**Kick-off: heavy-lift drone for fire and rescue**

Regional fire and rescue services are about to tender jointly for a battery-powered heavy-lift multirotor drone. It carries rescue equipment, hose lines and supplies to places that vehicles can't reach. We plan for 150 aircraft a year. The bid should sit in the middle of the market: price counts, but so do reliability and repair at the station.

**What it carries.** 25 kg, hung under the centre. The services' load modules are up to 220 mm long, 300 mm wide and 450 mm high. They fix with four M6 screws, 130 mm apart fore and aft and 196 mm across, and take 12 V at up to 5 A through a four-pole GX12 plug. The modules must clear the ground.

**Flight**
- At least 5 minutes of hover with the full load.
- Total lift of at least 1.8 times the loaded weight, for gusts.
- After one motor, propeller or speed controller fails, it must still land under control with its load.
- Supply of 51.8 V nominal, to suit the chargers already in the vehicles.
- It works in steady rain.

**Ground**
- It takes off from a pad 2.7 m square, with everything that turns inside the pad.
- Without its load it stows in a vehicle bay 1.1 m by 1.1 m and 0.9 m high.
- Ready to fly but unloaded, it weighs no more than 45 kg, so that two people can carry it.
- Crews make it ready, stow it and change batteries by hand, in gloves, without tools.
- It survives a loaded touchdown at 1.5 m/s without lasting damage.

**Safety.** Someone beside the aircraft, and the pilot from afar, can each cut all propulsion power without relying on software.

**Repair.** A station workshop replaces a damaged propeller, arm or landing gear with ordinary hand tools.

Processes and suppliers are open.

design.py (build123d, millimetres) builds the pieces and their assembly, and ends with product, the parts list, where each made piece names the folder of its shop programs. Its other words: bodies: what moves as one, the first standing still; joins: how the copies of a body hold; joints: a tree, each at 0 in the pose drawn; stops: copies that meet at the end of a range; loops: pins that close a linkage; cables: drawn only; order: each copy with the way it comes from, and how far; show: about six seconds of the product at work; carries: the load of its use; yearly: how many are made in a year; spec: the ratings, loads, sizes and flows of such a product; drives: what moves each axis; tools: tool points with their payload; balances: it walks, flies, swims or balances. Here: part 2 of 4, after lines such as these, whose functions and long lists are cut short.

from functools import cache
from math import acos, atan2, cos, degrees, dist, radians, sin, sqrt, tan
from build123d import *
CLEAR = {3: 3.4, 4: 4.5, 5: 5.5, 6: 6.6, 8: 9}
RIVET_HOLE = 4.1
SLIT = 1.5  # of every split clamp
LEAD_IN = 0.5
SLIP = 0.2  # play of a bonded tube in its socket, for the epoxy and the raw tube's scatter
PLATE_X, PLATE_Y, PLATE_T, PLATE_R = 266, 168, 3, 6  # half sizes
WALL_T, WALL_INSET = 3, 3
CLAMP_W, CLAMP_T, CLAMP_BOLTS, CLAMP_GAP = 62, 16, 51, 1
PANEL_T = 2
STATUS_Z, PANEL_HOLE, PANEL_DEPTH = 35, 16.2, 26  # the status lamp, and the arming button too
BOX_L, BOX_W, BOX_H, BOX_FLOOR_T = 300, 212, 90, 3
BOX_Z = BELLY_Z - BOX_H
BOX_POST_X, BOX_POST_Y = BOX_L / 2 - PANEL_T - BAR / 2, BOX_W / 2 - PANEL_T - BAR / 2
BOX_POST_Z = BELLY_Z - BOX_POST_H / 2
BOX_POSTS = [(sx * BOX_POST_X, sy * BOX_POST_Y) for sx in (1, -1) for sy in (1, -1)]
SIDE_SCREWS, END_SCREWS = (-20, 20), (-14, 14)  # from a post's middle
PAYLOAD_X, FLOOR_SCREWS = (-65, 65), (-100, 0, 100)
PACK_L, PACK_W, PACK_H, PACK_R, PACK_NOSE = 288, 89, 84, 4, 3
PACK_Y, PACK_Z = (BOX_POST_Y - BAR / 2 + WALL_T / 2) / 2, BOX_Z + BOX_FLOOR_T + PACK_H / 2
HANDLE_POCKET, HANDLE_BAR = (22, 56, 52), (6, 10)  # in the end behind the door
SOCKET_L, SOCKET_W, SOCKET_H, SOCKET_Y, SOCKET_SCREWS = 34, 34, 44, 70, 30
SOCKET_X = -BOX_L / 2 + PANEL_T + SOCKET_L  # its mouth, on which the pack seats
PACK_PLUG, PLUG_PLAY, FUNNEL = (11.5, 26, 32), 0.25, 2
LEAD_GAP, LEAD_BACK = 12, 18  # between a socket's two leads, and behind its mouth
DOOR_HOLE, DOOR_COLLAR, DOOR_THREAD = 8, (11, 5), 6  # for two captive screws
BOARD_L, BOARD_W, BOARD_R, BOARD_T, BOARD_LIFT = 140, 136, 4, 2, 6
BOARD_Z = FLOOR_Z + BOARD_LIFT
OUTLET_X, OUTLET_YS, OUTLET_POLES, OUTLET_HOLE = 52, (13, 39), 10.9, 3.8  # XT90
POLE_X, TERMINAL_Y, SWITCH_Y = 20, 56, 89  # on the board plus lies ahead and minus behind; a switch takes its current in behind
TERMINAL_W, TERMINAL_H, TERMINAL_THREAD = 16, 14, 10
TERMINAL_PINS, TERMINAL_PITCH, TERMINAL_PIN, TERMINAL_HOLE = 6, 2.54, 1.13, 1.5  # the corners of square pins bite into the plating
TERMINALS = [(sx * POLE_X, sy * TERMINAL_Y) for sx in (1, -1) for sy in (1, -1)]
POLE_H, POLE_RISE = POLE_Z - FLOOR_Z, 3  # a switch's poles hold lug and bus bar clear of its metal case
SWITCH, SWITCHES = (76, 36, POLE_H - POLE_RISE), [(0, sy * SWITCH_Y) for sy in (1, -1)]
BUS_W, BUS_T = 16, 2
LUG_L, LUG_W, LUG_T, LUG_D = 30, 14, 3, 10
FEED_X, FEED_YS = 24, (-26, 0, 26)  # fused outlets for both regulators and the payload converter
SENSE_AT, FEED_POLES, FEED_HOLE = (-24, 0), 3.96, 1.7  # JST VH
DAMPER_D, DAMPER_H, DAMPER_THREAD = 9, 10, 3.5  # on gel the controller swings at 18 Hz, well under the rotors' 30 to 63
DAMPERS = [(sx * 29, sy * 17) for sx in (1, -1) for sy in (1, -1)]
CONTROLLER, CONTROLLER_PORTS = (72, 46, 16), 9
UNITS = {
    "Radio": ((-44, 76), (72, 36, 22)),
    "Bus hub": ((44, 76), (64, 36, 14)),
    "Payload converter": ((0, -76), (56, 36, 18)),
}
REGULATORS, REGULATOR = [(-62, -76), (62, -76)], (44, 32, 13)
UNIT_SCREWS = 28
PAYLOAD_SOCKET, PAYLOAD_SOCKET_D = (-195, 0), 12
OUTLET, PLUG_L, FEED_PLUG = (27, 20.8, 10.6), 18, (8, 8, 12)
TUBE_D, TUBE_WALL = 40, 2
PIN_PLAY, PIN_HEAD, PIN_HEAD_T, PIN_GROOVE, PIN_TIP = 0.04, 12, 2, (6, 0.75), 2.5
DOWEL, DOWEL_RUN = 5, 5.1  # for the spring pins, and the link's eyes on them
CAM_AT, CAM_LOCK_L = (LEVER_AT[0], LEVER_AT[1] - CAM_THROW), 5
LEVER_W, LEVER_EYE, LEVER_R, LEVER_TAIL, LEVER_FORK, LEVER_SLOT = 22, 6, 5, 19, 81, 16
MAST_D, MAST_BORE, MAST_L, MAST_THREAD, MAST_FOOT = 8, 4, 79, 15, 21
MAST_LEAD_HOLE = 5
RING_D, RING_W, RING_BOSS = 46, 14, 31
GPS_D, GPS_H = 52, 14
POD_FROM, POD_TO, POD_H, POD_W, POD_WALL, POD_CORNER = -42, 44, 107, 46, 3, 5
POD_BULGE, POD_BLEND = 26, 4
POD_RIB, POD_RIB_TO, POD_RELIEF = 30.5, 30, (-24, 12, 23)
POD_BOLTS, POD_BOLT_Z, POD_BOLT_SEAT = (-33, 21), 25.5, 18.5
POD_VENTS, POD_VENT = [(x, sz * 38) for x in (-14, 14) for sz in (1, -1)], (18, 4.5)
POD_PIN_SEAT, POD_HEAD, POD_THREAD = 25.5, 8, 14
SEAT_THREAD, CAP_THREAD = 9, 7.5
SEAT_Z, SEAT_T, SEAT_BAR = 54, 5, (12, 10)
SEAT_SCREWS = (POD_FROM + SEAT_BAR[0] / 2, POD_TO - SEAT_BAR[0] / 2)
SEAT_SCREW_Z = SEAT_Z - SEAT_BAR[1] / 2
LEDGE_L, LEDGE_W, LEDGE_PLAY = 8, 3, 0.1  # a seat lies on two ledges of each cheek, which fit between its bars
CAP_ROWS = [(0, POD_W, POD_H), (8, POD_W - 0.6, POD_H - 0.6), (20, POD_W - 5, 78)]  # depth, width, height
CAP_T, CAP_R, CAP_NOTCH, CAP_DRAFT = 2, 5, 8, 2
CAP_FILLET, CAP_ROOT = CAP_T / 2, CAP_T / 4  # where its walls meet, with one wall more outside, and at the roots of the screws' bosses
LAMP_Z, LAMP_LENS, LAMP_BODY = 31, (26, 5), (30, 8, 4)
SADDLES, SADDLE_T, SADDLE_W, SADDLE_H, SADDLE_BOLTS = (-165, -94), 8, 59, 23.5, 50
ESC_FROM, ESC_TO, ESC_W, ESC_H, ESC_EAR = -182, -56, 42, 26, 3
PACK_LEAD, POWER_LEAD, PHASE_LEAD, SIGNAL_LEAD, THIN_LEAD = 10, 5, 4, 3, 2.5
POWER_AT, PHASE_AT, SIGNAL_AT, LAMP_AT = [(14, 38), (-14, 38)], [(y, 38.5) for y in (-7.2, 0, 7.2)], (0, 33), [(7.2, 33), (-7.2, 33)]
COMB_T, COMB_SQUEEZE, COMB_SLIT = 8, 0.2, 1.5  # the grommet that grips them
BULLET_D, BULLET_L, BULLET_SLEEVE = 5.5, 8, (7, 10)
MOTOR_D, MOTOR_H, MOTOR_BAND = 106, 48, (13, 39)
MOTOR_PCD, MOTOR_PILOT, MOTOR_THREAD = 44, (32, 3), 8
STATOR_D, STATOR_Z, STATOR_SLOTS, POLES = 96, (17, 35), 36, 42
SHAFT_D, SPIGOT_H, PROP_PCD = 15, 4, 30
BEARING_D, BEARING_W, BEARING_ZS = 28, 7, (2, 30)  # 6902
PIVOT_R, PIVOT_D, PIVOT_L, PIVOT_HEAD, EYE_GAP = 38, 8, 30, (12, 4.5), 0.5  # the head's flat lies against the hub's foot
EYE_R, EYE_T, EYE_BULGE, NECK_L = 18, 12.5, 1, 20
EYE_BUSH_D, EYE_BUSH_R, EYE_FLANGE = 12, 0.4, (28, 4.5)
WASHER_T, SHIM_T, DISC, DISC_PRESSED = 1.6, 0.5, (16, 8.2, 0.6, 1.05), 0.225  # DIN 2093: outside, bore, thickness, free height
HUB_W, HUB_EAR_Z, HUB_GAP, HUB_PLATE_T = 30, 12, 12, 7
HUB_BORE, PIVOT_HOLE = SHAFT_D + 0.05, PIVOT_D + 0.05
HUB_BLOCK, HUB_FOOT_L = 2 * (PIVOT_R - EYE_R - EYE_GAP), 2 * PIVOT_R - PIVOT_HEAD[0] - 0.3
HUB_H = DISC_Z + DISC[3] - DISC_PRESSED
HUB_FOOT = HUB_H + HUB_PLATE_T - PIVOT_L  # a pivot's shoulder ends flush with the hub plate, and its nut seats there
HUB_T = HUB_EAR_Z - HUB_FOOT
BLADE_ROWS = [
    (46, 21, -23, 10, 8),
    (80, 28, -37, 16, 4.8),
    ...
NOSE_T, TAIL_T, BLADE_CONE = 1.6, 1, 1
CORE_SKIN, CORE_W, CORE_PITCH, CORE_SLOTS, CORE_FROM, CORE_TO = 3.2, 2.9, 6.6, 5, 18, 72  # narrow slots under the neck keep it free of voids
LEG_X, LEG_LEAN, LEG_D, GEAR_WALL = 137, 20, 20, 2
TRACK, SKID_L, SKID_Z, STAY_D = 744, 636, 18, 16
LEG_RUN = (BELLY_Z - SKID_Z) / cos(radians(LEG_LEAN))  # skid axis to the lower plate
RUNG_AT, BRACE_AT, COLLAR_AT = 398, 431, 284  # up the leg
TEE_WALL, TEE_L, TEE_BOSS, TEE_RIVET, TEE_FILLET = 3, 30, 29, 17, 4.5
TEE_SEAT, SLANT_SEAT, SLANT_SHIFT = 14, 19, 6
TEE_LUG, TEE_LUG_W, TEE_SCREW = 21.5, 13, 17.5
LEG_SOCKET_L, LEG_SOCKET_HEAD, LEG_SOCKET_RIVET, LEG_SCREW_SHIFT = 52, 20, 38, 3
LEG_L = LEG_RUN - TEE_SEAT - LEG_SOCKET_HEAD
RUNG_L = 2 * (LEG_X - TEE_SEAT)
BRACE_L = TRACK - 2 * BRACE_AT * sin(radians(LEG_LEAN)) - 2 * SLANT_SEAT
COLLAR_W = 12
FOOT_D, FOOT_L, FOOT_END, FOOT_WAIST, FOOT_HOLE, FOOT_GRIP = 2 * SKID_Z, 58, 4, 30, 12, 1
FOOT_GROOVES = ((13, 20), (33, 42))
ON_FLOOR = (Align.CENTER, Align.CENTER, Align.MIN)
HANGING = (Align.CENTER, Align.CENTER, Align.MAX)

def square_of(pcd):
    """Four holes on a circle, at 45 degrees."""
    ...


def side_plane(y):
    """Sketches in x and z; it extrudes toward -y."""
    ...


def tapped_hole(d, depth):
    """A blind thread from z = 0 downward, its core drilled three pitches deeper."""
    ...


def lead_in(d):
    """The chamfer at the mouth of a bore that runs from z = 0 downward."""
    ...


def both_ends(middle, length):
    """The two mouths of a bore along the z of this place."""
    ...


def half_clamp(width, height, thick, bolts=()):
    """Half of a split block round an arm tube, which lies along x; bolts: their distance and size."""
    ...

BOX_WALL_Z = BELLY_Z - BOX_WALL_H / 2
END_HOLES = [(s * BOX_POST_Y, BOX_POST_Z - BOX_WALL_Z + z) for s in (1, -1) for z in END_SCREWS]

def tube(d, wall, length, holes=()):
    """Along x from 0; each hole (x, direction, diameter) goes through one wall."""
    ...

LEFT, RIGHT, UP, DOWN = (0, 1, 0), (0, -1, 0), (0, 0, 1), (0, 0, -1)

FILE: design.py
def split_ring(bore, outside, width, boss=0):
    """A slit collar about z, its lug toward +y, with an M3 pinch screw along x; boss: a block toward -y."""
    r = outside / 2
    with BuildPart() as ring:
        with BuildSketch() as outline:
            Circle(r)
            Rectangle(TEE_LUG_W, r + TEE_LUG - LEG_D / 2 - TEE_WALL, align=(Align.CENTER, Align.MIN))
            if boss:
                Rectangle(RING_W, boss, align=(Align.CENTER, Align.MAX))
            fillet([v for v in outline.vertices() if abs(v.X**2 + v.Y**2 - r * r) < 0.01 and 1 < abs(v.X) < r - 1], 3.2)
            Circle(bore / 2, mode=Mode.SUBTRACT)
            Rectangle(2.5, outside, align=(Align.CENTER, Align.MIN), mode=Mode.SUBTRACT)
        extrude(amount=width / 2, both=True)
        with Locations(both_ends(Pos(), width)):
            add(lead_in(bore), mode=Mode.SUBTRACT)
        with Locations(Plane.YZ * Pos(ring_screw(outside), 0)):
            Cylinder(3 / 2, TEE_LUG_W, align=ON_FLOOR, mode=Mode.SUBTRACT)
            Cylinder(CLEAR[3] / 2, TEE_LUG_W, align=HANGING, mode=Mode.SUBTRACT)
    return ring.part


def ring_screw(outside):
    return outside / 2 + TEE_SCREW - LEG_D / 2 - TEE_WALL


def make_mast_clamp():
    with BuildPart() as clamp:
        add(split_ring(TUBE_D, RING_D, RING_W, RING_BOSS))
        with Locations(Plane.XZ):
            Cylinder(MAST_D / 2, RING_BOSS, align=ON_FLOOR, mode=Mode.SUBTRACT)  # M8 x 1
    return clamp.part


def make_mast():
    with BuildPart() as mast:
        Cylinder(MAST_D / 2, MAST_L, align=ON_FLOOR)
        chamfer(mast.edges().filter_by(GeomType.CIRCLE), 0.7)
        Cylinder(MAST_BORE / 2, MAST_L, align=ON_FLOOR, mode=Mode.SUBTRACT)
    return mast.part


# ---- Pods


def make_pod_cheek():
    """One side of a pod, toward +y. The other is the same piece turned about the tube."""
    outer, inner, length, mid = POD_W / 2, POD_W / 2 - POD_WALL, POD_TO - POD_FROM, (POD_FROM + POD_TO) / 2
    with BuildPart() as cheek:
        with BuildSketch(Plane.YZ.offset(POD_FROM)) as section:
            Circle(POD_BULGE)
            Rectangle(POD_W, POD_H)
            fillet([v for v in section.vertices() if 1 < abs(v.Y) < POD_BULGE], POD_BLEND)
            with Locations((CLAMP_GAP / 2, 0)):
                Rectangle(POD_W, POD_H, align=(Align.MIN, Align.CENTER), mode=Mode.INTERSECT)
        extrude(amount=length)
        fillet(cheek.edges().filter_by(Axis.Y).group_by(Axis.X)[0], POD_CORNER)
        # Hollow but for the rib that grips the tube
        with BuildSketch(side_plane(inner)):
            with Locations((mid, 0)):
                Rectangle(length, POD_H)
            with BuildSketch(mode=Mode.SUBTRACT):
                with Locations((POD_RIB_TO, 0)):
                    Rectangle(length, 2 * POD_RIB, align=(Align.MAX, Align.CENTER))
                x0, x1, z = POD_RELIEF
                with Locations([((x0 + x1) / 2, s * (z + POD_RIB / 2)) for s in (1, -1)]):
                    RectangleRounded(x1 - x0, POD_RIB, 5.5, mode=Mode.SUBTRACT)
        extrude(amount=inner, mode=Mode.SUBTRACT)
        ledges = [x + s * (SEAT_BAR[0] / 2 + LEDGE_PLAY + LEDGE_L / 2) for x, s in zip(SEAT_SCREWS, (1, -1))]
        with Locations([(x, inner - LEDGE_W / 2, s * (SEAT_Z - (SEAT_T + SEAT_BAR[1]) / 2)) for x in ledges for s in (1, -1)]):
            Box(LEDGE_L, LEDGE_W, SEAT_BAR[1] - SEAT_T)
        with Locations(Plane.YZ.offset(POD_RIB_TO)):
            Cylinder(TUBE_D / 2, length, align=HANGING, mode=Mode.SUBTRACT)
        with BuildSketch(side_plane(outer)):
            with Locations(POD_VENTS):
                SlotOverall(*POD_VENT)
            with Locations([(x, s * SEAT_SCREW_Z) for x in SEAT_SCREWS for s in (1, -1)] + [(x, POD_BOLT_Z) for x in POD_BOLTS]):
                Circle(CLEAR[4] / 2)
        extrude(amount=outer, mode=Mode.SUBTRACT)
        with Locations([side_plane(POD_BOLT_SEAT) * Pos(x, POD_BOLT_Z) for x in POD_BOLTS] + [side_plane(POD_PIN_SEAT).location]):
            Cylinder(POD_HEAD / 2, outer, align=HANGING, mode=Mode.SUBTRACT)
        with Locations([side_plane(CLAMP_GAP / 2) * Pos(x, -POD_BOLT_Z) for x in POD_BOLTS]):
            add(tapped_hole(4, POD_THREAD), mode=Mode.SUBTRACT)
        with Locations(Plane.XZ):
            Cylinder(4 / 2, POD_BULGE, align=HANGING, mode=Mode.SUBTRACT)  # M4, for the screw that locates the tube
    return cheek.part


def make_motor_seat():
    """Its face on z = 0, the motor above it."""
    width, (bar, deep) = POD_W - 2 * POD_WALL, SEAT_BAR
    with BuildPart() as seat:
        with Locations(((POD_FROM + POD_TO) / 2, 0)):
            Box(POD_TO - POD_FROM, width, SEAT_T, align=HANGING)
        with Locations([(x, 0) for x in SEAT_SCREWS]):
            Box(bar, width, deep, align=HANGING)
        Cylinder(MOTOR_PILOT[0] / 2, deep, align=HANGING, mode=Mode.SUBTRACT)
        add(lead_in(MOTOR_PILOT[0]), mode=Mode.SUBTRACT)
        with Locations(square_of(MOTOR_PCD)):
            Cylinder(CLEAR[4] / 2, deep, align=HANGING, mode=Mode.SUBTRACT)
        with Locations([Plane((x, s * width / 2, -deep / 2), z_dir=(0, s, 0)) for x in SEAT_SCREWS for s in (1, -1)]):
            add(tapped_hole(4, SEAT_THREAD), mode=Mode.SUBTRACT)
        with Locations(Plane.YZ.offset(POD_TO) * Pos(0, -deep / 2)):
            add(tapped_hole(3, CAP_THREAD), mode=Mode.SUBTRACT)
    return seat.part


@cache
def cap_form(depth):
    """The solid under the pod cap's skin: open end on z = 0, height along y."""
    rows = [(z - depth * share, w - 2 * depth, h - 2 * depth * spread) for (z, w, h), share, spread in zip(CAP_ROWS, (0, 0.45, 1), (1, 1, 0.5))]
    with BuildPart() as form:
        for z, w, h in rows:
            with BuildSketch(Plane.XY.offset(z)):
                RectangleRounded(w, h, CAP_R - depth)
        loft(ruled=True)
        fillet(form.edges().filter_by(Plane.XY) - form.edges().group_by(Axis.Z)[0], CAP_FILLET + CAP_T - depth)
        # A notch at each end sinks a screw
        with BuildPart(mode=Mode.SUBTRACT) as notches:
            with BuildSketch(Plane.XY.offset(CAP_T - depth)):
                with Locations([(0, s * (SEAT_SCREW_Z + CAP_NOTCH)) for s in (1, -1)]):
                    SlotCenterToCenter(2 * CAP_NOTCH, CAP_NOTCH + 2 * depth, rotation=90)
            extrude(amount=CAP_ROWS[-1][0], taper=-CAP_DRAFT)
            if not depth:
                fillet(notches.edges().group_by(Axis.Z)[0], CAP_FILLET)
        if depth:
            fillet(form.edges(Select.NEW) - form.edges().group_by(Axis.Z)[0], CAP_ROOT)
    return form.part


def cap_openings():
    with BuildPart() as openings:
        with BuildSketch(Plane.XY.offset(CAP_ROWS[-1][0])):
            with Locations((0, LAMP_Z), (0, -LAMP_Z)):
                RectangleRounded(LAMP_LENS[0] + 0.4, LAMP_LENS[1] + 0.4, 1.2)
        extrude(amount=-CAP_T)
        with Locations((0, SEAT_SCREW_Z), (0, -SEAT_SCREW_Z)):
            Cylinder(CLEAR[3] / 2, CAP_T, align=ON_FLOOR)
    return openings.part


def make_pod_cap():
    with BuildPart() as cap:
        add(cap_form(0))
        add(cap_form(CAP_T), mode=Mode.SUBTRACT)
        add(cap_openings(), mode=Mode.SUBTRACT)
    return cap.part


def comb_sketch():
    """A pod's mouth in y and z, with a hole for each lead and a slit to lay it in by."""
    low, high = POD_RIB - COMB_SQUEEZE, SEAT_Z - SEAT_BAR[1] + COMB_SQUEEZE
    with BuildSketch() as comb:
        with Locations((0, (low + high) / 2)):
            RectangleRounded(POD_W - 2 * POD_WALL + 2 * COMB_SQUEEZE, high - low, 1)
        for d, points, side in ((POWER_LEAD, POWER_AT, Align.MIN), (PHASE_LEAD, PHASE_AT, Align.MIN), (SIGNAL_LEAD, [SIGNAL_AT], Align.MAX), (THIN_LEAD, LAMP_AT, Align.MAX)):
            with Locations(points):
                Circle(d / 2, mode=Mode.SUBTRACT)
                Rectangle(COMB_SLIT, high - low, align=(Align.CENTER, side), mode=Mode.SUBTRACT)
    return comb.sketch


def make_lead_grommet():
    with BuildPart() as comb:
        extrude(comb_sketch(), COMB_T, dir=(0, 0, 1))
    return comb.part


def make_controller_saddle():
    return half_clamp(SADDLE_W, SADDLE_H, SADDLE_T, (SADDLE_BOLTS, 3))


# ---- Propellers

PIVOTS = [(PIVOT_R, 0), (-PIVOT_R, 0)]


def hub_sketch(centre):
    with BuildSketch() as outline:
        SlotCenterToCenter(2 * PIVOT_R, HUB_W)
        for d, points in ((centre, [(0, 0)]), (PIVOT_HOLE, PIVOTS), (CLEAR[4], square_of(PROP_PCD))):
            with Locations(points):
                Circle(d / 2, mode=Mode.SUBTRACT)
    return outline.sketch


def make_hub():
    with BuildPart() as hub:
        with BuildSketch(Plane.XZ):
            Rectangle(HUB_BLOCK, HUB_H, align=(Align.CENTER, Align.MIN))  # its ends stop the folded blades
            Rectangle(HUB_FOOT_L, HUB_FOOT, align=(Align.CENTER, Align.MIN))
            with Locations((0, HUB_FOOT)):
                Rectangle(2 * PIVOT_R + HUB_W, HUB_T, align=(Align.CENTER, Align.MIN))
            with Locations((0, HUB_FOOT + HUB_T)):
                Rectangle(HUB_GAP, HUB_H, align=(Align.CENTER, Align.MIN), mode=Mode.SUBTRACT)
        extrude(amount=HUB_W / 2, both=True)
        extrude(hub_sketch(HUB_BORE), HUB_H, dir=(0, 0, 1), mode=Mode.INTERSECT)
        with Locations(Rot(180, 0, 0)):
            add(lead_in(HUB_BORE), mode=Mode.SUBTRACT)
        with Locations([Pos(*at, HUB_FOOT) * Rot(180, 0, 0) for at in PIVOTS]):
            add(lead_in(PIVOT_HOLE), mode=Mode.SUBTRACT)
    return hub.part


def make_hub_plate():
    with BuildPart() as plate:
        extrude(hub_sketch(SHAFT_D), HUB_PLATE_T, dir=(0, 0, 1))
    return plate.part


def blade_edges():
    """For the neck's end and each section: x, and the leading and trailing edge as (y, z)."""
    rows = [(NECK_L, EYE_R, -EYE_R, 0)] + [row[:4] for row in BLADE_ROWS]
    return [(x, [(y, y * tan(radians(pitch)) + (x - NECK_L) * tan(radians(BLADE_CONE))) for y in (lead, trail)]) for x, lead, trail, pitch in rows]


def blade_section(x, edges, thick):
    """An aerofoil with a nearly flat underside and blunt edges; with the eye's thickness, the neck."""
    (y0, z0), (y1, z1) = edges
    neck = thick == EYE_T
    nose, tail, bulge = (EYE_T, EYE_T, EYE_BULGE) if neck else (NOSE_T, TAIL_T, 0.35)
    at = lambda f, up: (x, y0 + (y1 - y0) * f, z0 + (z1 - z0) * f + up)
    inset = bulge / (y0 - y1)
    crown = ((inset, 0), (0.06, 0.5), (0.16, 0.85), (0.32, 1), (0.52, 0.88), (0.76, 0.52), (1 - inset, 0))
    skin = lambda side, share: [at(f, side * ((nose + (tail - nose) * f) / 2 + share * rise * (thick - nose))) for f, rise in crown]
    upper, lower = skin(1, 0.8), skin(-1, 0.2)
    along = [f for f, _ in crown]
    faces = [Edge.make_spline([Vector(p) for p in points], parameters=along) for points in (upper, lower)]
    return Wire([Edge.make_three_point_arc(lower[0], at(0, 0), upper[0]), faces[0], Edge.make_three_point_arc(upper[-1], at(1, 0), lower[-1]), faces[1]])


@cache
def blade_body():
    thick = [EYE_T] + [row[4] for row in BLADE_ROWS]
    sections = [blade_section(x, edges, t) for (x, edges), t in zip(blade_edges(), thick)]
    with BuildPart() as body:
        with BuildSketch(Plane.YZ):
            with BuildLine():
                flat, high = EYE_R - EYE_BULGE, EYE_T / 2
                Polyline((flat, high), (0, high), (0, -high), (flat, -high))
                ThreePointArc((flat, -high), (EYE_R, 0), (flat, high))
            make_face()
        revolve(axis=Axis.Z, revolution_arc=180)
        extrude(Face(sections[0]), NECK_L, dir=(-1, 0, 0))
        add(Solid.make_loft(sections))
    return body.part


def blade_cores():
    """The slots run along the pull, from a circle round the pivot outward."""
    with BuildPart() as slots:
        with BuildSketch(Plane.XY.offset(-EYE_T)):
            for y in [(k - (CORE_SLOTS - 1) / 2) * CORE_PITCH for k in range(CORE_SLOTS)]:
                start = sqrt(CORE_FROM**2 - y * y)
                SlotCenterPoint(((start + CORE_TO) / 2, y), (CORE_TO, y), CORE_W)
        extrude(amount=2 * EYE_T, taper=1)
        add(Pos(0, 0, -CORE_SKIN) * blade_body(), mode=Mode.INTERSECT)  # their floor follows the upper face
    return slots.part


@cache
def eye_bush_form():
    """The bush without its bore, about its middle; the flange's rim is knurled."""
    with BuildPart() as form:
        Cylinder(EYE_BUSH_D / 2, EYE_T)
        Cylinder(EYE_FLANGE[0] / 2, EYE_FLANGE[1])
        fillet(form.edges(Select.NEW), EYE_BUSH_R)
        chamfer(form.edges().filter_by(GeomType.CIRCLE).group_by(SortBy.RADIUS)[-1], LEAD_IN)
    return form.part


def make_blade_bush():
    with BuildPart() as bush:
        add(eye_bush_form())
        Cylinder(PIVOT_HOLE / 2, EYE_T, mode=Mode.SUBTRACT)
        with Locations(both_ends(Pos(), EYE_T)):
            add(lead_in(PIVOT_HOLE), mode=Mode.SUBTRACT)
    return bush.part


@cache
def make_blade_ccw():
    """Along x from the pivot; it lifts toward +z with its leading edge toward +y."""
    with BuildPart() as blade:
        add(blade_body())
        add(eye_bush_form(), mode=Mode.SUBTRACT)
        add(blade_cores(), mode=Mode.SUBTRACT)
    return blade.part


def make_blade_cw():
    with BuildPart() as piece:
        add(mirror(make_blade_ccw(), Plane.XZ, mode=Mode.PRIVATE))
    return piece.part


# ---- Landing gear

LEG_HOLES = [(x, LEFT, RIVET_HOLE) for x in (TEE_RIVET, LEG_L + LEG_SOCKET_HEAD - LEG_SOCKET_RIVET)]
RUNG_HOLES = [(x, LEFT, RIVET_HOLE) for x in (TEE_RIVET, RUNG_L - TEE_RIVET)]
BRACE_HOLES = [(TEE_RIVET, LEFT, RIVET_HOLE), (BRACE_L - TEE_RIVET, RIGHT, RIVET_HOLE)]


def make_leg():
    return tube(LEG_D, GEAR_WALL, LEG_L, LEG_HOLES)


def make_skid():
    return tube(LEG_D, GEAR_WALL, SKID_L)


def make_rung():
    return tube(STAY_D, GEAR_WALL, RUNG_L, RUNG_HOLES)


def make_brace():
    return tube(STAY_D, GEAR_WALL, BRACE_L, BRACE_HOLES)


def branch_plane(slant):
    """The floor of a tee's socket."""
    way = Vector(cos(radians(slant)), 0, sin(radians(slant)))
    return Plane(way * (SLANT_SEAT if slant else TEE_SEAT), x_dir=(0, 1, 0), z_dir=way)


def tee(branch, slant=0):
    """A slit collar about z with a socket toward +x, which rises by slant."""
    r, mid, seat = LEG_D / 2 + TEE_WALL, SLANT_SHIFT if slant else 0, branch_plane(slant)
    with BuildPart() as piece:
        with BuildSketch(Plane.XY.offset(mid)) as outline:
            Circle(r)
            Rectangle(2 * r, 2 * r, align=(Align.MIN, Align.CENTER))
            Rectangle(TEE_LUG_W, TEE_LUG, align=(Align.CENTER, Align.MIN))
            fillet([v for v in outline.vertices() if abs(abs(v.X) - TEE_LUG_W / 2) < 0.01 and v.Y < TEE_LUG - 1 and v.X < 0], TEE_FILLET - 1.3)
            fillet([v for v in outline.vertices() if abs(v.X - TEE_LUG_W / 2) < 0.01 and v.Y < TEE_LUG - 1], TEE_FILLET - 1.3)
        extrude(amount=TEE_L / 2, both=True)
        split(bisect_by=seat, keep=Keep.BOTTOM)
        with Locations(seat):
            Cylinder(branch / 2 + TEE_WALL - 0.2, TEE_BOSS, align=ON_FLOOR)
            Cylinder((branch + SLIP) / 2, TEE_BOSS, align=ON_FLOOR, mode=Mode.SUBTRACT)
        with Locations(seat * Pos(0, 0, TEE_RIVET) * Rot(0, 90, 0)):
            Cylinder(RIVET_HOLE / 2, LEG_D, align=ON_FLOOR, mode=Mode.SUBTRACT)
        with Locations((0, 0, mid)):
            Cylinder(LEG_D / 2, TEE_L, mode=Mode.SUBTRACT)
            Box(SLIT, TEE_LUG, TEE_L, align=(Align.CENTER, Align.MIN, Align.CENTER), mode=Mode.SUBTRACT)
        with Locations(both_ends(Pos(0, 0, mid), TEE_L)):
            add(lead_in(LEG_D), mode=Mode.SUBTRACT)
        with Locations(seat * Pos(0, 0, TEE_BOSS)):
            add(lead_in(branch + SLIP), mode=Mode.SUBTRACT)
        with Locations(Plane.YZ * Pos(TEE_SCREW, mid)):
            Cylinder(3 / 2, TEE_LUG_W, align=ON_FLOOR, mode=Mode.SUBTRACT)  # M3
            Cylinder(CLEAR[3] / 2, TEE_LUG_W, align=HANGING, mode=Mode.SUBTRACT)
    return piece.part


def make_skid_tee():
    return tee(LEG_D)


def make_rung_tee():
    return tee(STAY_D)


def make_brace_tee():
    return tee(STAY_D, LEG_LEAN)


def socket_face():
    """The leg socket's face against the lower plate, with its origin at the screw."""
    return Plane(Rot(LEG_LEAN, 0, 0) * Pos(0, -LEG_SCREW_SHIFT, 0))


def make_leg_socket():
    """The leg comes from -z; +y points to the middle of the aircraft."""
    r = LEG_D / 2 + TEE_WALL
    with BuildPart() as socket:
        with Locations((0, 0, -LEG_SOCKET_L)):
            Cylinder(r, LEG_SOCKET_L + r, align=ON_FLOOR)
            Cylinder((LEG_D + SLIP) / 2, LEG_SOCKET_L - LEG_SOCKET_HEAD, align=ON_FLOOR, mode=Mode.SUBTRACT)
        chamfer(socket.edges().group_by(Axis.Z)[0], LEAD_IN)
        split(bisect_by=socket_face(), keep=Keep.BOTTOM)
        with Locations(socket_face()):
            Cylinder(8 / 2, LEG_SOCKET_HEAD + 4, align=HANGING, mode=Mode.SUBTRACT)  # M8
        with Locations(Plane((0, 0, -LEG_SOCKET_RIVET), z_dir=LEFT)):
            Cylinder(RIVET_HOLE / 2, LEG_D, align=ON_FLOOR, mode=Mode.SUBTRACT)
    return socket.part


def make_leg_collar():
    return split_ring(LEG_D, LEG_D + 2 * TEE_WALL, COLLAR_W)


@cache
def foot_form():
    """The foot without its bore; outer end on z = 0."""
    r, waist = FOOT_D / 2, FOOT_WAIST / 2
    grooves = [p for a, b in FOOT_GROOVES for p in ((r, a), (waist, a + 1.5), (waist, b - 1.5), (r, b))]
    with BuildPart() as form:
        with BuildSketch(Plane.XZ) as section:
            Polygon((0, 0), (r - 2, 0), (r, 2), *grooves, (r, FOOT_L - 4), (waist - 1, FOOT_L), (0, FOOT_L), align=None)
            fillet([v for v in section.vertices() if v.X > 1], 1)
        revolve(axis=Axis.Z)
    return form.part


def foot_core():
    with BuildPart() as core:
        Cylinder(FOOT_HOLE / 2, FOOT_END, align=ON_FLOOR)
        with Locations((0, 0, FOOT_END)):
            Cylinder((LEG_D - FOOT_GRIP) / 2, FOOT_L - FOOT_END, align=ON_FLOOR)
    return core.part


def make_foot():
    with BuildPart() as foot:
        add(foot_form())
        add(foot_core(), mode=Mode.SUBTRACT)
    return foot.part


# ---- Bought parts

CAP_HEADS = {3: (5.5, 2.5), 4: (7, 3)}  # head, key
BUTTON_HEADS = {3: (5.7, 1.65, 2), 4: (7.6, 2.2, 2.5), 6: (10.5, 3.3, 4), 8: (14, 4.4, 5)}  # head, height, key
LOCK_NUTS = {3: (5.5, 2.4, 4), 6: (10, 5.2, 7)}  # across flats, hexagon, height


def screw(d, length, head, key):
    """head: its outline as radius and height, from the bearing face up."""
    top = head[-1][1]
    with BuildPart() as piece:
        with BuildSketch(Plane.XZ):
            Polygon((0, -length), (0.38 * d, -length), (d / 2, 0.12 * d - length), (d / 2, 0), *head, (0, top), align=None)
        revolve(axis=Axis.Z)
        with BuildSketch(Plane.XY.offset(top)):
            RegularPolygon(key / 2, 6, major_radius=False)
        extrude(amount=-0.55 * top, mode=Mode.SUBTRACT)
    return piece.part


def make_cap_screw(d, length):
    head, key = CAP_HEADS[d]
    return screw(d, length, [(head / 2, 0), (head / 2, 0.9 * d), (0.45 * head, d)], key)


def make_button_screw(d, length):
    head, high, key = BUTTON_HEADS[d]
    return screw(d, length, [(head / 2, 0), (head / 2, 0.15 * high), (0.42 * head, 0.6 * high), (0.62 * key, high)], key)


PIVOT_THREAD, PIVOT_NECK = 11, (4.6, 2.6)  # M6: its length with the neck; the neck's diameter and length


def make_pivot_screw():
    """The shoulder's end on z = 0, the head above it."""
    flats, high = PIVOT_HEAD
    with BuildPart() as piece:
        Cylinder(PIVOT_D / 2, PIVOT_L, align=ON_FLOOR)
        chamfer(piece.edges().group_by(Axis.Z)[0], 0.25)
        with BuildSketch(Plane.XY.offset(PIVOT_L)):
            RegularPolygon(flats / 2, 6, major_radius=False, rotation=30)
        extrude(amount=high)
        Cylinder(PIVOT_NECK[0] / 2, PIVOT_NECK[1], align=HANGING)
        with Locations((0, 0, -PIVOT_NECK[1])):
            Cylinder(6 / 2, PIVOT_THREAD - PIVOT_NECK[1], align=HANGING)
        chamfer(piece.edges().group_by(Axis.Z)[0], 0.6)
    return piece.part


def make_disc_spring():
    """At its free height, its inner rim on z = 0 and its outer one above."""
    outside, bore, thick, free = DISC
    with BuildPart() as disc:
        with BuildSketch(Plane.XZ):
            Polygon((bore / 2, 0), (outside / 2, free - thick), (outside / 2, free), (bore / 2, thick), align=None)
        revolve(axis=Axis.Z)
    return disc.part


THUMB_L = DOOR_COLLAR[1] + PANEL_T + DOOR_THREAD


def make_thumb_screw():
    with BuildPart() as piece:
        Cylinder(7, 6, align=ON_FLOOR)
        chamfer(piece.edges().filter_by(GeomType.CIRCLE), 0.5)
        Cylinder(5 / 2, THUMB_L, align=HANGING)
        chamfer(piece.edges().group_by(Axis.Z)[0], 0.5)
    return piece.part


def make_thumb_screw_collar():
    """It keeps its screw; the shank under z = 0 is pressed into the door."""
    with BuildPart() as collar:
        Cylinder(DOOR_COLLAR[0] / 2, DOOR_COLLAR[1], align=ON_FLOOR)
        Cylinder((DOOR_HOLE + 0.04) / 2, PANEL_T - 0.1, align=HANGING)
        Cylinder(CLEAR[5] / 2, 2 * DOOR_COLLAR[1], mode=Mode.SUBTRACT)
    return collar.part


LOCK_GRIP, LOCK_TIP, LOCK_EYE, LOCK_RING, LOCK_WIRE = LEVER_W + 0.5, 6, 7.3, 22, 1.5


def make_lock_pin():
    """Its shoulder on z = 0. The sprung ball stands out toward +x, behind the lever, and sinks in at a pull of 15 N."""
    with BuildPart() as pin:
        Cylinder(DOWEL / 2, LOCK_GRIP + LOCK_TIP, align=HANGING)
        chamfer(pin.edges().group_by(Axis.Z)[0], 0.75)
        Cylinder(4, 2, align=ON_FLOOR)
        Box(3, DOWEL, 10, align=ON_FLOOR)
        with Locations(Plane.YZ * Pos(0, LOCK_EYE)):
            Cylinder(1.2, DOWEL, mode=Mode.SUBTRACT)
        with Locations((DOWEL / 2 - 0.55, 0, -LOCK_GRIP - 1)):
            Sphere(1)
    return pin.part


def make_lock_ring():
    """It hangs by its wire at the origin, toward +z."""
    with BuildPart() as ring:
        with Locations(Plane.XZ * Pos(0, (LOCK_RING - LOCK_WIRE) / 2)):
            Torus((LOCK_RING - LOCK_WIRE) / 2, LOCK_WIRE / 2)
    return ring.part


def make_nut(d, flats, high, collar=0):
    with BuildPart() as nut:
        with BuildSketch():
            RegularPolygon(flats / 2, 6, major_radius=False)
        extrude(amount=high)
        if collar:
            Cylinder(0.47 * flats, collar, align=ON_FLOOR)
        Cylinder(d / 2, high + collar, align=ON_FLOOR, mode=Mode.SUBTRACT)
    return nut.part


def make_ring(bore, outside, high):
    """A washer, bush, spacer or bearing ring."""
    with BuildPart() as ring:
        Cylinder(outside / 2, high, align=ON_FLOOR)
        Cylinder(bore / 2, high, align=ON_FLOOR, mode=Mode.SUBTRACT)
    return ring.part


def make_spring_pin(length):
    with BuildPart() as pin:
        add(make_ring(DOWEL - 1.8, DOWEL, length))
        chamfer(pin.edges().filter_by(GeomType.CIRCLE).group_by(SortBy.RADIUS)[-1], 0.5)
    return pin.part


def make_set_screw():
    with BuildPart() as piece:
        Cylinder(4 / 2, CAM_LOCK_L, align=HANGING)
        chamfer(piece.edges().group_by(Axis.Z)[0], 0.5)
        with BuildSketch():
            RegularPolygon(2 / 2, 6, major_radius=False)
        extrude(amount=-2, mode=Mode.SUBTRACT)
    return piece.part


def make_e_clip():
    with BuildPart() as clip:
        with BuildSketch():
            Circle(6)
            Circle(PIN_GROOVE[0] / 2, mode=Mode.SUBTRACT)
            Polygon((0, -2.6), (2, -2.6), (7, -4), (7, 4), (2, 2.6), (0, 2.6), align=None, mode=Mode.SUBTRACT)
        extrude(amount=0.7)
    return clip.part


def make_rivet(grip):
    """As set, its head on z = 0."""
    with BuildPart() as rivet:
        with BuildSketch(Plane.XZ):
            Polygon((0, -grip - 4), (2.1, -grip - 4), (2.9, -grip - 1.8), (2, -grip - 0.3), (2, 0), (4.2, 0), (4.2, 0.6), (2.7, 1.4), (1.2, 1.7), (1.2, 0.5), (0, 0.5), align=None)
        revolve(axis=Axis.Z)
    return rivet.part


def make_grommet(hole, way):
    """Its flange on z = 0; the lip snaps behind the plate."""
    r, bore = hole / 2, way / 2
    with BuildPart() as grommet:
        with BuildSketch(Plane.XZ) as section:
            Polygon((bore, -PLATE_T - 2), (r - 0.5, -PLATE_T - 2), (r + 0.6, -PLATE_T), (r, -PLATE_T), (r, 0), (r + 2.5, 0), (r + 2.5, 2), (bore, 2), align=None)
            fillet([v for v in section.vertices().group_by(Axis.Y)[-1] if v.X > 1], 0.8)
        revolve(axis=Axis.Z)
    return grommet.part


def make_mast_bush():
    """Its flange on z = 0, under the mast's foot."""
    with BuildPart() as bush:
        Cylinder(6.5 / 2, MAST_FOOT - TUBE_D / 2, align=ON_FLOOR)
        Cylinder((MAST_LEAD_HOLE - 0.1) / 2, 4, align=HANGING)
        Cylinder(3.4 / 2, 10, mode=Mode.SUBTRACT)
    return bush.part


def make_motor_base():
    pilot, drop = MOTOR_PILOT[0] / 2 - 0.02, MOTOR_PILOT[1]
    low, high, seat, r = BEARING_ZS[0] + BEARING_W, BEARING_ZS[1], BEARING_D / 2, MOTOR_D / 2 - 1
    with BuildPart() as base:
        with BuildSketch(Plane.XZ):
            dish = [(0, -drop), (pilot, -drop), (pilot, 0), (30, 0), (r, 7), (r, 12), (r - 3, 12), (r - 3, 9), (30, 3), (27, 10), (18, 10)]
            Polygon(*dish, (18, high + BEARING_W), (seat, high + BEARING_W), (seat, high), (seat - 1.5, high), (seat - 1.5, low), (seat, low), (seat, -1), (0, -1), align=None)
        revolve(axis=Axis.Z)
        with Locations(square_of(MOTOR_PCD)):
            Cylinder(2, 10, align=ON_FLOOR, mode=Mode.SUBTRACT)
        with BuildSketch():
            with PolarLocations(40, 8):
                SlotOverall(16, 8, rotation=90)  # air and drain
        extrude(amount=10, mode=Mode.SUBTRACT)
    return base.part


def make_motor_stator():
    z0, z1 = STATOR_Z
    with BuildPart() as stator:
        with BuildSketch(Plane.XY.offset(z0)):
            Circle(33)
            Circle(18, mode=Mode.SUBTRACT)
            with PolarLocations(STATOR_D / 2 - 8, STATOR_SLOTS):
                Rectangle(15.9, 3)  # teeth
        extrude(amount=z1 - z0)
        with Locations((0, 0, (z0 + z1) / 2)):
            with PolarLocations(40, STATOR_SLOTS):
                Box(12, 5.4, z1 - z0 + 5)  # coils
    return stator.part

def make_motor_band():
    with BuildPart() as band:
        with Locations((0, 0, MOTOR_BAND[0])):
            add(make_ring(MOTOR_D - 3.6, MOTOR_D, MOTOR_BAND[1] - MOTOR_BAND[0]))
        with Locations((0, 0, sum(STATOR_Z) / 2)):
            with PolarLocations(STATOR_D / 2 + 2, POLES):
                Box(3, 6, STATOR_Z[1] - STATOR_Z[0])  # magnets
    return band.part


def make_motor_bell():
    r, z, boss = MOTOR_D / 2, MOTOR_BAND[1], BEARING_ZS[1] + BEARING_W + 0.5
    with BuildPart() as bell:
        with BuildSketch(Plane.XZ):
            under = [(SHAFT_D / 2, boss), (10, boss), (10, z), (20, z), (22, MOTOR_H - 3), (r - 3, z + 2), (r - 3, z), (r, z)]
            Polygon(*under, (r, z + 3), (r - 2, z + 4.5), (28, MOTOR_H), (SHAFT_D / 2, MOTOR_H), align=None)
        revolve(axis=Axis.Z)
        with BuildSketch(Plane.XY.offset(z)):
            with PolarLocations(39, 6, 30):
                SlotOverall(26, 12, rotation=90)  # cooling air
            with Locations(square_of(PROP_PCD)):
                Circle(2)
        extrude(amount=MOTOR_H - z, mode=Mode.SUBTRACT)
    return bell.part


def make_motor_shaft():
    with BuildPart() as shaft:
        Cylinder(SHAFT_D / 2, MOTOR_H + SPIGOT_H, align=ON_FLOOR)
        chamfer(shaft.edges().group_by(Axis.Z)[-1], LEAD_IN)
        Cylinder(9.5, BEARING_ZS[0], align=ON_FLOOR)  # the collar that holds it against the thrust
        Cylinder(4, MOTOR_H + SPIGOT_H, align=ON_FLOOR, mode=Mode.SUBTRACT)
    return shaft.part


def make_speed_controller():
    """Its feet on z = 0, x from the rotor axis."""
    with BuildPart() as unit:
        with BuildSketch(Plane.YZ.offset(ESC_FROM)):
            with Locations((0, ESC_H / 2)):
                RectangleRounded(ESC_W, ESC_H, 10)
        extrude(amount=ESC_TO - ESC_FROM)
        fillet(unit.edges().group_by(Axis.X)[0] + unit.edges().group_by(Axis.X)[-1], 3)
        with Locations([(x, 0) for x in SADDLES]):
            Box(SADDLE_T + 2, SADDLE_W, ESC_EAR, align=ON_FLOOR)
        with Locations([(x, s * SADDLE_BOLTS / 2) for x in SADDLES for s in (1, -1)]):
            Cylinder(CLEAR[3] / 2, ESC_EAR, align=ON_FLOOR, mode=Mode.SUBTRACT)
        with Locations(((ESC_FROM + ESC_TO) / 2, 0, ESC_H)):
            with GridLocations(0, 4.5, 1, 5):
                Box(ESC_TO - ESC_FROM - 24, 2, 3, align=HANGING, mode=Mode.SUBTRACT)  # between its fins
        with Locations([Plane.YZ.offset(ESC_TO) * Pos(y, z - SADDLE_H) for y, z in PHASE_AT]):
            Cylinder(BULLET_D / 2, BULLET_L, align=HANGING, mode=Mode.SUBTRACT)
    return unit.part


def make_phase_plug():
    with BuildPart() as plug:
        Cylinder(BULLET_SLEEVE[0] / 2, BULLET_SLEEVE[1], align=ON_FLOOR)
        Cylinder((BULLET_D + 0.02) / 2, BULLET_L, align=HANGING)
        chamfer(plug.edges().filter_by(GeomType.CIRCLE).group_by(Axis.Z)[0] + plug.edges().group_by(Axis.Z)[-1], 0.8)
        # Hollow and slit into four spring fingers
        with BuildSketch(Plane.XY.offset(-1)):
            Circle(BULLET_D / 2 - 1)
            with PolarLocations(0, 2, angular_range=180):
                Rectangle(2 * BULLET_D, 0.3)
        extrude(amount=-BULLET_L, mode=Mode.SUBTRACT)
    return plug.part


def make_lamp():
    with BuildPart() as lamp:
        Box(*LAMP_BODY, align=HANGING)
        with BuildSketch():
            RectangleRounded(*LAMP_LENS, 1)
        extrude(amount=CAP_T + 0.4)
    return lamp.part


def make_satellite_receiver():
    with BuildPart() as puck:
        with BuildSketch(Plane.XZ) as section:
            Polygon((MAST_D / 2, -8), (7, -8), (8, 0), (GPS_D / 2 - 3, 0), (GPS_D / 2, 4), (GPS_D / 2, GPS_H - 4), (GPS_D / 2 - 9, GPS_H), (0, GPS_H), (0, 0), (MAST_D / 2, 0), align=None)
            fillet([v for v in section.vertices() if v.X > 10], 3)
        revolve(axis=Axis.Z)
    return puck.part


def make_aerial():
    with BuildPart() as aerial:
        with BuildSketch(Plane.XZ):
            Polygon((0, -88), (2.5, -88), (3.5, -86), (4.5, -24), (5.5, -22), (5.5, 0), (3, 0), (3, 9), (0, 9), align=None)
        revolve(axis=Axis.Z)
    return aerial.part


def cased_unit(size, ports=0, fins=0, holes=((UNIT_SCREWS / 2, 0), (-UNIT_SCREWS / 2, 0))):
    """Electronics in a case on z = 0, with tapped holes below and sockets along both long sides."""
    length, width, high = size
    with BuildPart() as unit:
        with BuildSketch():
            RectangleRounded(length, width, 4)
        extrude(amount=high)
        chamfer(unit.edges().group_by(Axis.Z)[-1], 1)
        with Locations(list(holes)):
            Cylinder(1.5, 6, align=ON_FLOOR, mode=Mode.SUBTRACT)
        if ports:
            with Locations((0, 0, 8)):
                with GridLocations((length - 8) / ports, width, ports, 2):
                    Box((length - 8) / ports - 1.5, 1.5, 5, mode=Mode.SUBTRACT)
        if fins:
            with Locations((0, 0, high)):
                with GridLocations((length - 10) / fins, 0, fins, 1):
                    Box(2.5, width, 4, align=HANGING, mode=Mode.SUBTRACT)
    return unit.part


def make_flight_controller():
    return cased_unit(CONTROLLER, ports=CONTROLLER_PORTS, holes=DAMPERS)


def make_radio():
    return cased_unit(UNITS["Radio"][1], ports=5, fins=11)


def make_bus_hub():
    return cased_unit(UNITS["Bus hub"][1], ports=4)


def make_payload_converter():
    return cased_unit(UNITS["Payload converter"][1], ports=3, fins=8)


def make_regulator():
    return cased_unit(REGULATOR, ports=2)


def make_damper():
    with BuildPart() as damper:
        Cylinder(DAMPER_D / 2, DAMPER_H, align=ON_FLOOR)
        Cylinder(1.5, DAMPER_H + 5, align=ON_FLOOR)
        Cylinder(1.5, DAMPER_THREAD, align=ON_FLOOR, mode=Mode.SUBTRACT)
    return damper.part


def make_main_switch():
    """Its two poles stand on the top, in insulating bushes."""
    with BuildPart() as switch:
        add(cased_unit(SWITCH, ports=1))
        with Locations([(s * POLE_X, 0, POLE_H) for s in (1, -1)]):
            Cylinder(BUS_W / 2, POLE_RISE, align=HANGING)
            Cylinder(6 / 2, TERMINAL_THREAD, align=HANGING, mode=Mode.SUBTRACT)
    return switch.part


def make_board_terminal():
    with BuildPart() as terminal:
        Box(TERMINAL_W, TERMINAL_W, TERMINAL_H, align=ON_FLOOR)
        with GridLocations(TERMINAL_PITCH, TERMINAL_PITCH, TERMINAL_PINS, TERMINAL_PINS):
            Box(TERMINAL_PIN, TERMINAL_PIN, BOARD_T + 1, align=HANGING)
        with Locations((0, 0, TERMINAL_H)):
            Cylinder(6 / 2, TERMINAL_THREAD, align=HANGING, mode=Mode.SUBTRACT)
    return terminal.part


def make_cable_lug():
    """Its palm on z = 0, the barrel toward -x."""
    with BuildPart() as lug:
        with BuildSketch():
            SlotCenterPoint((-LUG_W / 4, 0), (0, 0), LUG_W)
            Circle(CLEAR[6] / 2, mode=Mode.SUBTRACT)
        extrude(amount=LUG_T)
        with BuildSketch(Plane.YZ.offset(-LUG_L)):
            with Locations((0, LUG_D / 2)):
                Circle(LUG_D / 2)
        extrude(amount=LUG_L - 10)
    return lug.part


STOP_RISE, STOP_TRAVEL, STOP_BARREL, STOP_DEPTH, STOP_TABS = 27, 4, 9.5, 34, (8.8, 13.4)


def make_stop_button():
    """Its collar on z = 0, the threaded barrel behind it."""
    with BuildPart() as body:
        Cylinder(10, 5, align=ON_FLOOR)
        fillet(body.edges().group_by(Axis.Z)[-1], 1.2)
        Cylinder(8, STOP_BARREL, align=HANGING)
        Cylinder(6.7, 5, align=ON_FLOOR, mode=Mode.SUBTRACT)
    return body.part


def make_stop_head():
    with BuildPart() as head:
        with Locations((0, 0, STOP_RISE)):
            Cylinder(15, 14, align=HANGING)
        fillet(head.edges().group_by(Axis.Z)[-1], 7)
        fillet(head.edges().group_by(Axis.Z)[0], 1.5)
        with Locations((0, 0, STOP_TRAVEL)):
            Cylinder(6.55, STOP_RISE - 2 * STOP_TRAVEL, align=ON_FLOOR)
    return head.part


def make_stop_nut():
    """Its face lies against the back of a 2 mm panel."""
    with BuildPart() as nut:
        with BuildSketch(Plane.XY.offset(-PANEL_T)):
            Circle(10)
            Circle(8, mode=Mode.SUBTRACT)
            with PolarLocations(10, 12):
                Circle(1, mode=Mode.SUBTRACT)
        extrude(amount=-4)
    return nut.part


def make_stop_contacts():
    with BuildPart() as contacts:
        with BuildSketch(Plane.XY.offset(-STOP_BARREL)):
            RectangleRounded(20, 20, 2)
        extrude(amount=STOP_BARREL + 6 - STOP_DEPTH)
        with Locations((0, 0, -STOP_DEPTH)):
            with GridLocations(*STOP_TABS, 2, 2):
                Box(2.8, 0.5, 6, align=ON_FLOOR)
    return contacts.part


def plug_nose(tight=0):
    """The keyed section of an XT90."""
    with BuildSketch(Plane.YZ) as nose:
        with Locations((0, OUTLET[2] / 2)):
            Polygon((-9.2, -4), (6.7, -4), (9.2, -1.5), (9.2, 1.5), (6.7, 4), (-9.2, 4), align=None)
        if tight:
            offset(amount=tight, kind=Kind.INTERSECTION)
    return nose.sketch


OUTLET_MOUTH = OUTLET[0] - 2.5


def make_board_socket():
    """Its pins at x = 0, its mouth toward +x."""
    with BuildPart() as socket:
        with Locations((OUTLET_MOUTH, 0)):
            Box(*OUTLET, align=(Align.MAX, Align.CENTER, Align.MIN))
        extrude(Pos(OUTLET_MOUTH, 0) * plug_nose(), 10, dir=(-1, 0, 0), mode=Mode.SUBTRACT)
    return socket.part


def make_lead_plug():
    with BuildPart() as plug:
        Box(PLUG_L, *OUTLET[1:], align=(Align.MIN, Align.CENTER, Align.MIN))
        chamfer(plug.edges().filter_by(Axis.X), 1.5)
        extrude(plug_nose(0.02), 10, dir=(-1, 0, 0))
    return plug.part


def make_feed_plug():
    with BuildPart() as plug:
        Box(*FEED_PLUG, align=ON_FLOOR)
        with Locations((FEED_PLUG[0] / 2, 0, FEED_PLUG[2] / 2)):
            Box(2, 3, 7)  # its latch
    return plug.part


@cache
def make_pack_contact():
    """One pole of a pack socket: the blade toward +x, the barrel in which its lead is crimped on top."""
    with BuildPart() as blade:
        with BuildSketch(Plane.XZ):
            Polygon((-LEAD_BACK, -8), (-4, -8), (-3, -7), (-3, 7), (-4, 8), (-LEAD_BACK, 8), align=None)
        extrude(amount=1, both=True)
        with Locations((-LEAD_BACK, 0)):
            Cylinder(4.5, SOCKET_H / 2, align=ON_FLOOR)
    return blade.part


def make_pack():
    """It seats on x = 0; beside its plug it reaches on past the socket."""
    (plug_l, plug_w, plug_h), (deep, wide, high), side = PACK_PLUG, HANDLE_POCKET, SOCKET_Y - PACK_Y
    nose, nose_w = SOCKET_X + PACK_L / 2, PACK_W / 2 + side - SOCKET_W / 2 - PACK_NOSE
    with BuildPart() as pack:
        with BuildSketch(Plane.YZ):
            RectangleRounded(PACK_W, PACK_H, PACK_R)
        extrude(amount=PACK_L - nose)
        chamfer(pack.edges().group_by(Axis.X)[0], PACK_NOSE)
        with BuildSketch(Plane.YZ.offset(PACK_NOSE)):
            with Locations(((nose_w - PACK_W) / 2, 0)):
                RectangleRounded(nose_w, PACK_H, PACK_R)
        extrude(amount=-nose - PACK_NOSE)
        chamfer(pack.edges().group_by(Axis.X)[0], PACK_NOSE)
        with BuildSketch(Plane.YZ):
            with Locations((side, 0)):
                RectangleRounded(plug_w, plug_h, 3)
        extrude(amount=-plug_l)
        chamfer([edge for edge in pack.edges() if abs(edge.center().X + plug_l) < 0.01 and abs(edge.position_at(0).X + plug_l) < 0.01], 1)
        with Locations([(0, side + s * LEAD_GAP / 2) for s in (1, -1)]):
            add(make_pack_contact(), mode=Mode.SUBTRACT)
        # The handle is a bar across a pocket
        with BuildSketch(Plane.YZ.offset(PACK_L - nose)):
            RectangleRounded(wide, high, 6)
        extrude(amount=-deep, mode=Mode.SUBTRACT)
        with BuildSketch(Plane.XZ):
            with Locations((PACK_L - nose - HANDLE_BAR[0] / 2, 0)):
                RectangleRounded(*HANDLE_BAR, 2)
        extrude(amount=wide / 2, both=True)
    return pack.part


def make_pack_socket():
    """Its mouth on x = 0."""
    deep, wide, high = (size + 2 * PLUG_PLAY for size in PACK_PLUG)
    with BuildPart() as socket:
        Box(SOCKET_L, SOCKET_W, SOCKET_H, align=(Align.MAX, Align.CENTER, Align.CENTER))
        with BuildSketch(Plane.YZ):
            RectangleRounded(wide, high, 3)
        extrude(amount=-deep, mode=Mode.SUBTRACT)
        chamfer(socket.faces().sort_by(Axis.X)[-1].inner_wires()[0].edges(), FUNNEL)
        with Locations([(0, s * LEAD_GAP / 2) for s in (1, -1)]):
            add(make_pack_contact(), mode=Mode.SUBTRACT)
        with Locations([Plane.YZ.offset(-SOCKET_L) * Pos(0, s * SOCKET_SCREWS / 2) for s in (1, -1)]):
            Cylinder(1.5, 8, align=ON_FLOOR, mode=Mode.SUBTRACT)
    return socket.part


def make_payload_socket():
    """GX12: its flange on z = 0 behind the panel, the plug comes from -z."""
    with BuildPart() as socket:
        Cylinder(15 / 2, 2, align=ON_FLOOR)
        with Locations((0, 0, -9.5)):
            Cylinder(PAYLOAD_SOCKET_D / 2, 16, align=ON_FLOOR)
            Cylinder(9.6 / 2, 7, align=ON_FLOOR, mode=Mode.SUBTRACT)
    return socket.part


def panel_fitting(face, proud):
    """A head on z = 0 and a threaded barrel behind it."""
    with BuildPart() as fitting:
        Cylinder(9, 2, align=ON_FLOOR)
        chamfer(fitting.edges().group_by(Axis.Z)[-1], 0.6)
        Cylinder(face / 2, 2 + proud, align=ON_FLOOR)
        Cylinder(8, 15, align=HANGING)
        Cylinder(7, PANEL_DEPTH, align=HANGING)
    return fitting.part


def make_status_lamp():
    return panel_fitting(14, 1.5)


def make_arming_button():
    return panel_fitting(12, 0.4)


# ---- Where each copy goes, and in which order

PLACES, BODIES, JOINS, JOINTS, STOPS, LOOPS, DRIVES = {}, {"frame": []}, [], [], [], [], []
BACK, AHEAD = (-1, 0, 0), (1, 0, 0)
OVER = Rot(180, 0, 0)  # upside down, about x


def point(frame, *xyz):
    return [round(v, 3) for v in (frame * Pos(*xyz)).position]


def heading(frame, way):
    return [round(v, 5) for v in (frame * Pos(*way)).position - frame.position]


def facing(at, way):
    """A place whose z axis points that way."""
    return Plane(at, z_dir=way).location


def level(points, z, way=UP):
    return [facing((x, y, z), way) for x, y in points]


def new_copy(piece, place, body="frame"):
    PLACES.setdefault(piece, []).append(place)
    name = f"{piece}-{len(PLACES[piece])}"
    BODIES.setdefault(body, []).append(name)
    return name


def join(how, names, other):
    JOINS.extend([name, other, how] for name in ([names] if isinstance(names, str) else names))


class Bench:
    """What is built in one place, step by step."""

    def __init__(self, name, body="frame"):
        self.name, self.body, self.steps = name, body, []

    def step(self, names, way, travel):
        self.steps.append({"put": names, "from": way, "travel": travel} if self.steps else {"put": names})

    def put(self, piece, places, way=UP, travel=40, body=None):
        """New copies of a piece; each comes from way, in its own coordinates."""
        if isinstance(places, Location):
            return self.put(piece, [places], way, travel, body)[0]
        names, ways = [new_copy(piece, place, body or self.body) for place in places], {}
        for name, place in zip(names, places):
            ways.setdefault(tuple(heading(place, way)), []).append(name)
        for common, some in ways.items():
            self.step(some, list(common), travel)
        return names

    def take(self, other, way, travel):
        """Fits what another bench has built."""
        self.steps += [{"group": other.name, "steps": other.steps}, {"put": ["@" + other.name], **({"from": list(way), "travel": travel} if self.steps else {})}]


def hinge(name, on, moves, frame, at, axis, **more):
    JOINTS.append({"name": name, "type": "hinge", "on": on, "moves": moves, "at": point(frame, *at), "axis": heading(frame, axis), **more})


def slide(name, on, frame, axis, travel, **more):
    JOINTS.append({"name": name, "type": "slide", "on": on, "moves": name, "at": point(frame, 0, 0, 0), "axis": heading(frame, axis), "range": [0, travel], **more})


def leg_frame(sx, sy):
    """Origin on the skid's axis, z up the leg, y inward."""
    return Pos(sx * LEG_X, sy * TRACK / 2, SKID_Z) * Rot(0, 0, 90 + 90 * sy) * Rot(-LEG_LEAN, 0, 0)


def axes(x, z, at=(0, 0, 0)):
    return Plane(at, x_dir=x, z_dir=z).location


def tee_rivet(bench, place, branch, slant=0):
    bench.put("Gear rivet", place * branch_plane(slant).location * facing((branch / 2 + TEE_WALL - 0.2, 0, TEE_RIVET), AHEAD))


def tee_screw(bench, place, slant=0):
    bench.put("Cap screw M3x12", place * facing((-TEE_LUG_W / 2, TEE_SCREW, SLANT_SHIFT if slant else 0), BACK))


def stay(name, piece, ends, slant=0):
    """A rung or brace, bonded and riveted into its two tees."""
    bench, seats = Bench(name), [end * branch_plane(slant).location for end in ends]
    rod = bench.put(piece, seats[0] * axes(UP, LEFT))
    tees = [bench.put(piece + " tee", end, (-cos(radians(slant)), 0, -sin(radians(slant))), TEE_BOSS + 2) for end in ends]
    join("glue", tees, rod)
    for end in ends:
        tee_rivet(bench, end, STAY_D, slant)
    return bench, tees


def build_gear(bench):
    corners = [(1, -1), (1, 1), (-1, -1), (-1, 1)]
    frames, legs = {c: leg_frame(*c) for c in corners}, {}
    brace_at = {c: frames[c] * axes(LEFT, UP, (0, 0, BRACE_AT)) for c in corners}
    rung_at = {(sx, sy): frames[sx, sy] * axes((sx * sy, 0, 0), (0, 0, sx * sy), (0, 0, RUNG_AT)) for sx, sy in corners}
    braces = {sx: stay(f"brace {k + 1}", "Brace", [brace_at[sx, -1], brace_at[sx, 1]], LEG_LEAN) for k, sx in enumerate((1, -1))}
    rungs = {sy: stay(f"rung {k + 1}", "Rung", [rung_at[1, sy], rung_at[-1, sy]]) for k, sy in enumerate((-1, 1))}
    put_leg = lambda c: legs.update({c: bench.put("Leg", frames[c] * axes(UP, BACK, (0, 0, TEE_SEAT)), AHEAD, BRACE_AT + TEE_L)})
    put_leg((1, -1))
    bench.take(braces[1][0], heading(frames[1, -1], UP), LEG_L - BRACE_AT + 2 * TEE_L)
    put_leg((1, 1))
    for sy in (-1, 1):
        bench.take(rungs[sy][0], heading(frames[1, sy], DOWN), RUNG_AT + TEE_L)
    put_leg((-1, -1))
    bench.take(braces[-1][0], heading(frames[-1, -1], UP), LEG_L - BRACE_AT + 2 * TEE_L)
    put_leg((-1, 1))
    for sx, sy in corners:
        join("clamp", [braces[sx][1][sy > 0], rungs[sy][1][sx < 0]], legs[sx, sy])
        tee_screw(bench, rung_at[sx, sy])
        tee_screw(bench, brace_at[sx, sy], LEG_LEAN)
    collar = frames[-1, -1] * axes(RIGHT, UP, (0, 0, COLLAR_AT))
    join("clamp", bench.put("Leg collar", collar, DOWN, COLLAR_AT), legs[-1, -1])
    bench.put("Cap screw M3x12", collar * facing((-TEE_LUG_W / 2, TEE_SCREW, 0), BACK))
    for sy in (-1, 1):
        ends = [frames[sx, sy] * axes(UP, BACK) for sx in (1, -1)]
        tees = bench.put("Skid tee", ends, BACK, TEE_BOSS + 2)
        skid = bench.put("Skid", Pos(-SKID_L / 2, sy * TRACK / 2, SKID_Z), BACK, SKID_L)
        join("clamp", tees, skid)
        for sx, end, name in zip((1, -1), ends, tees):
            join("glue", name, legs[sx, sy])
            tee_rivet(bench, end, LEG_D)
            tee_screw(bench, end)
            join("press", bench.put("Foot", facing((sx * (SKID_L / 2 + FOOT_END), sy * TRACK / 2, SKID_Z), (-sx, 0, 0)), DOWN, FOOT_L), skid)
            top = frames[sx, sy] * Pos(0, 0, LEG_RUN)
            join("glue", bench.put("Leg socket", top), legs[sx, sy])
            bench.put("Gear rivet", top * facing((0, LEG_D / 2 + TEE_WALL, -LEG_SOCKET_RIVET), LEFT))


def box_wall(x):
    return axes(LEFT, (x, 0, 0), (x * (BOX_L / 2 - PANEL_T), 0, BOX_WALL_Z)) * Rot(0, 0, 90 - 90 * x)


def build_box():
    bench = Bench("box")
    floor = bench.put("Box floor", Pos(0, 0, BOX_Z))
    join("glue", bench.put("Module spacer", level([(x, s * BOX_POST_Y) for x in PAYLOAD_X for s in (1, -1)], BOX_Z, DOWN), travel=10), floor)
    bench.put("Payload rail", [Pos(0, s * BOX_POST_Y, BOX_Z + BOX_FLOOR_T) for s in (1, -1)])
    bench.put("Button screw M4x10", level([(x, s * BOX_POST_Y) for x in FLOOR_SCREWS for s in (1, -1)], BOX_Z, DOWN))
    bench.put("Box post", [Pos(x, y, BOX_POST_Z) for x, y in BOX_POSTS])
    bench.put("Button screw M4x25", level(BOX_POSTS, BOX_Z, DOWN))
    bench.put("Box side", [axes((-s, 0, 0), (0, s, 0), (0, s * (BOX_W / 2 - PANEL_T), BOX_WALL_Z)) for s in (1, -1)])
    bench.put("Button screw M3x8", [facing((x, y / BOX_POST_Y * BOX_W / 2, BOX_POST_Z + z), (0, y, 0)) for x, y in BOX_POSTS for z in SIDE_SCREWS])
    bench.put("Box end", box_wall(-1))
    bench.put("Button screw M3x8", [box_wall(-1) * Pos(*hole, PANEL_T) for hole in END_HOLES])
    for socket in [Pos(SOCKET_X, s * SOCKET_Y, PACK_Z) for s in (1, -1)]:
        bench.step([new_copy("Pack socket", socket)] + [new_copy("Pack contact", socket * Pos(0, s * LEAD_GAP / 2)) for s in (1, -1)], list(AHEAD), 40)
    bench.put("Button screw M3x8", [facing((-BOX_L / 2, s * SOCKET_Y, PACK_Z + t * SOCKET_SCREWS / 2), BACK) for s in (1, -1) for t in (1, -1)])
    bench.put("Pack divider", axes(AHEAD, RIGHT, (0, WALL_T / 2, BOX_WALL_Z)), LEFT, 10)
    return bench


def build_board():
    bench, top = Bench("board"), BOARD_Z + BOARD_T
    board = bench.put("Distribution board", Pos(0, 0, BOARD_Z))
    join("press", bench.put("Board terminal", [Pos(*at, top) for at in TERMINALS], travel=10), board)
    outlets = [Pos(sx * OUTLET_X, sy * y, top) * Rot(0, 0, 90 - 90 * sx) for sx in (1, -1) for sy in (1, -1) for y in OUTLET_YS]
    sockets = bench.put("Board socket", outlets)
    join("solder", sockets + bench.put("Feed plug", [Pos(*at, top) for at in [(FEED_X, y) for y in FEED_YS] + [SENSE_AT]]), board)
    return bench, outlets, sockets
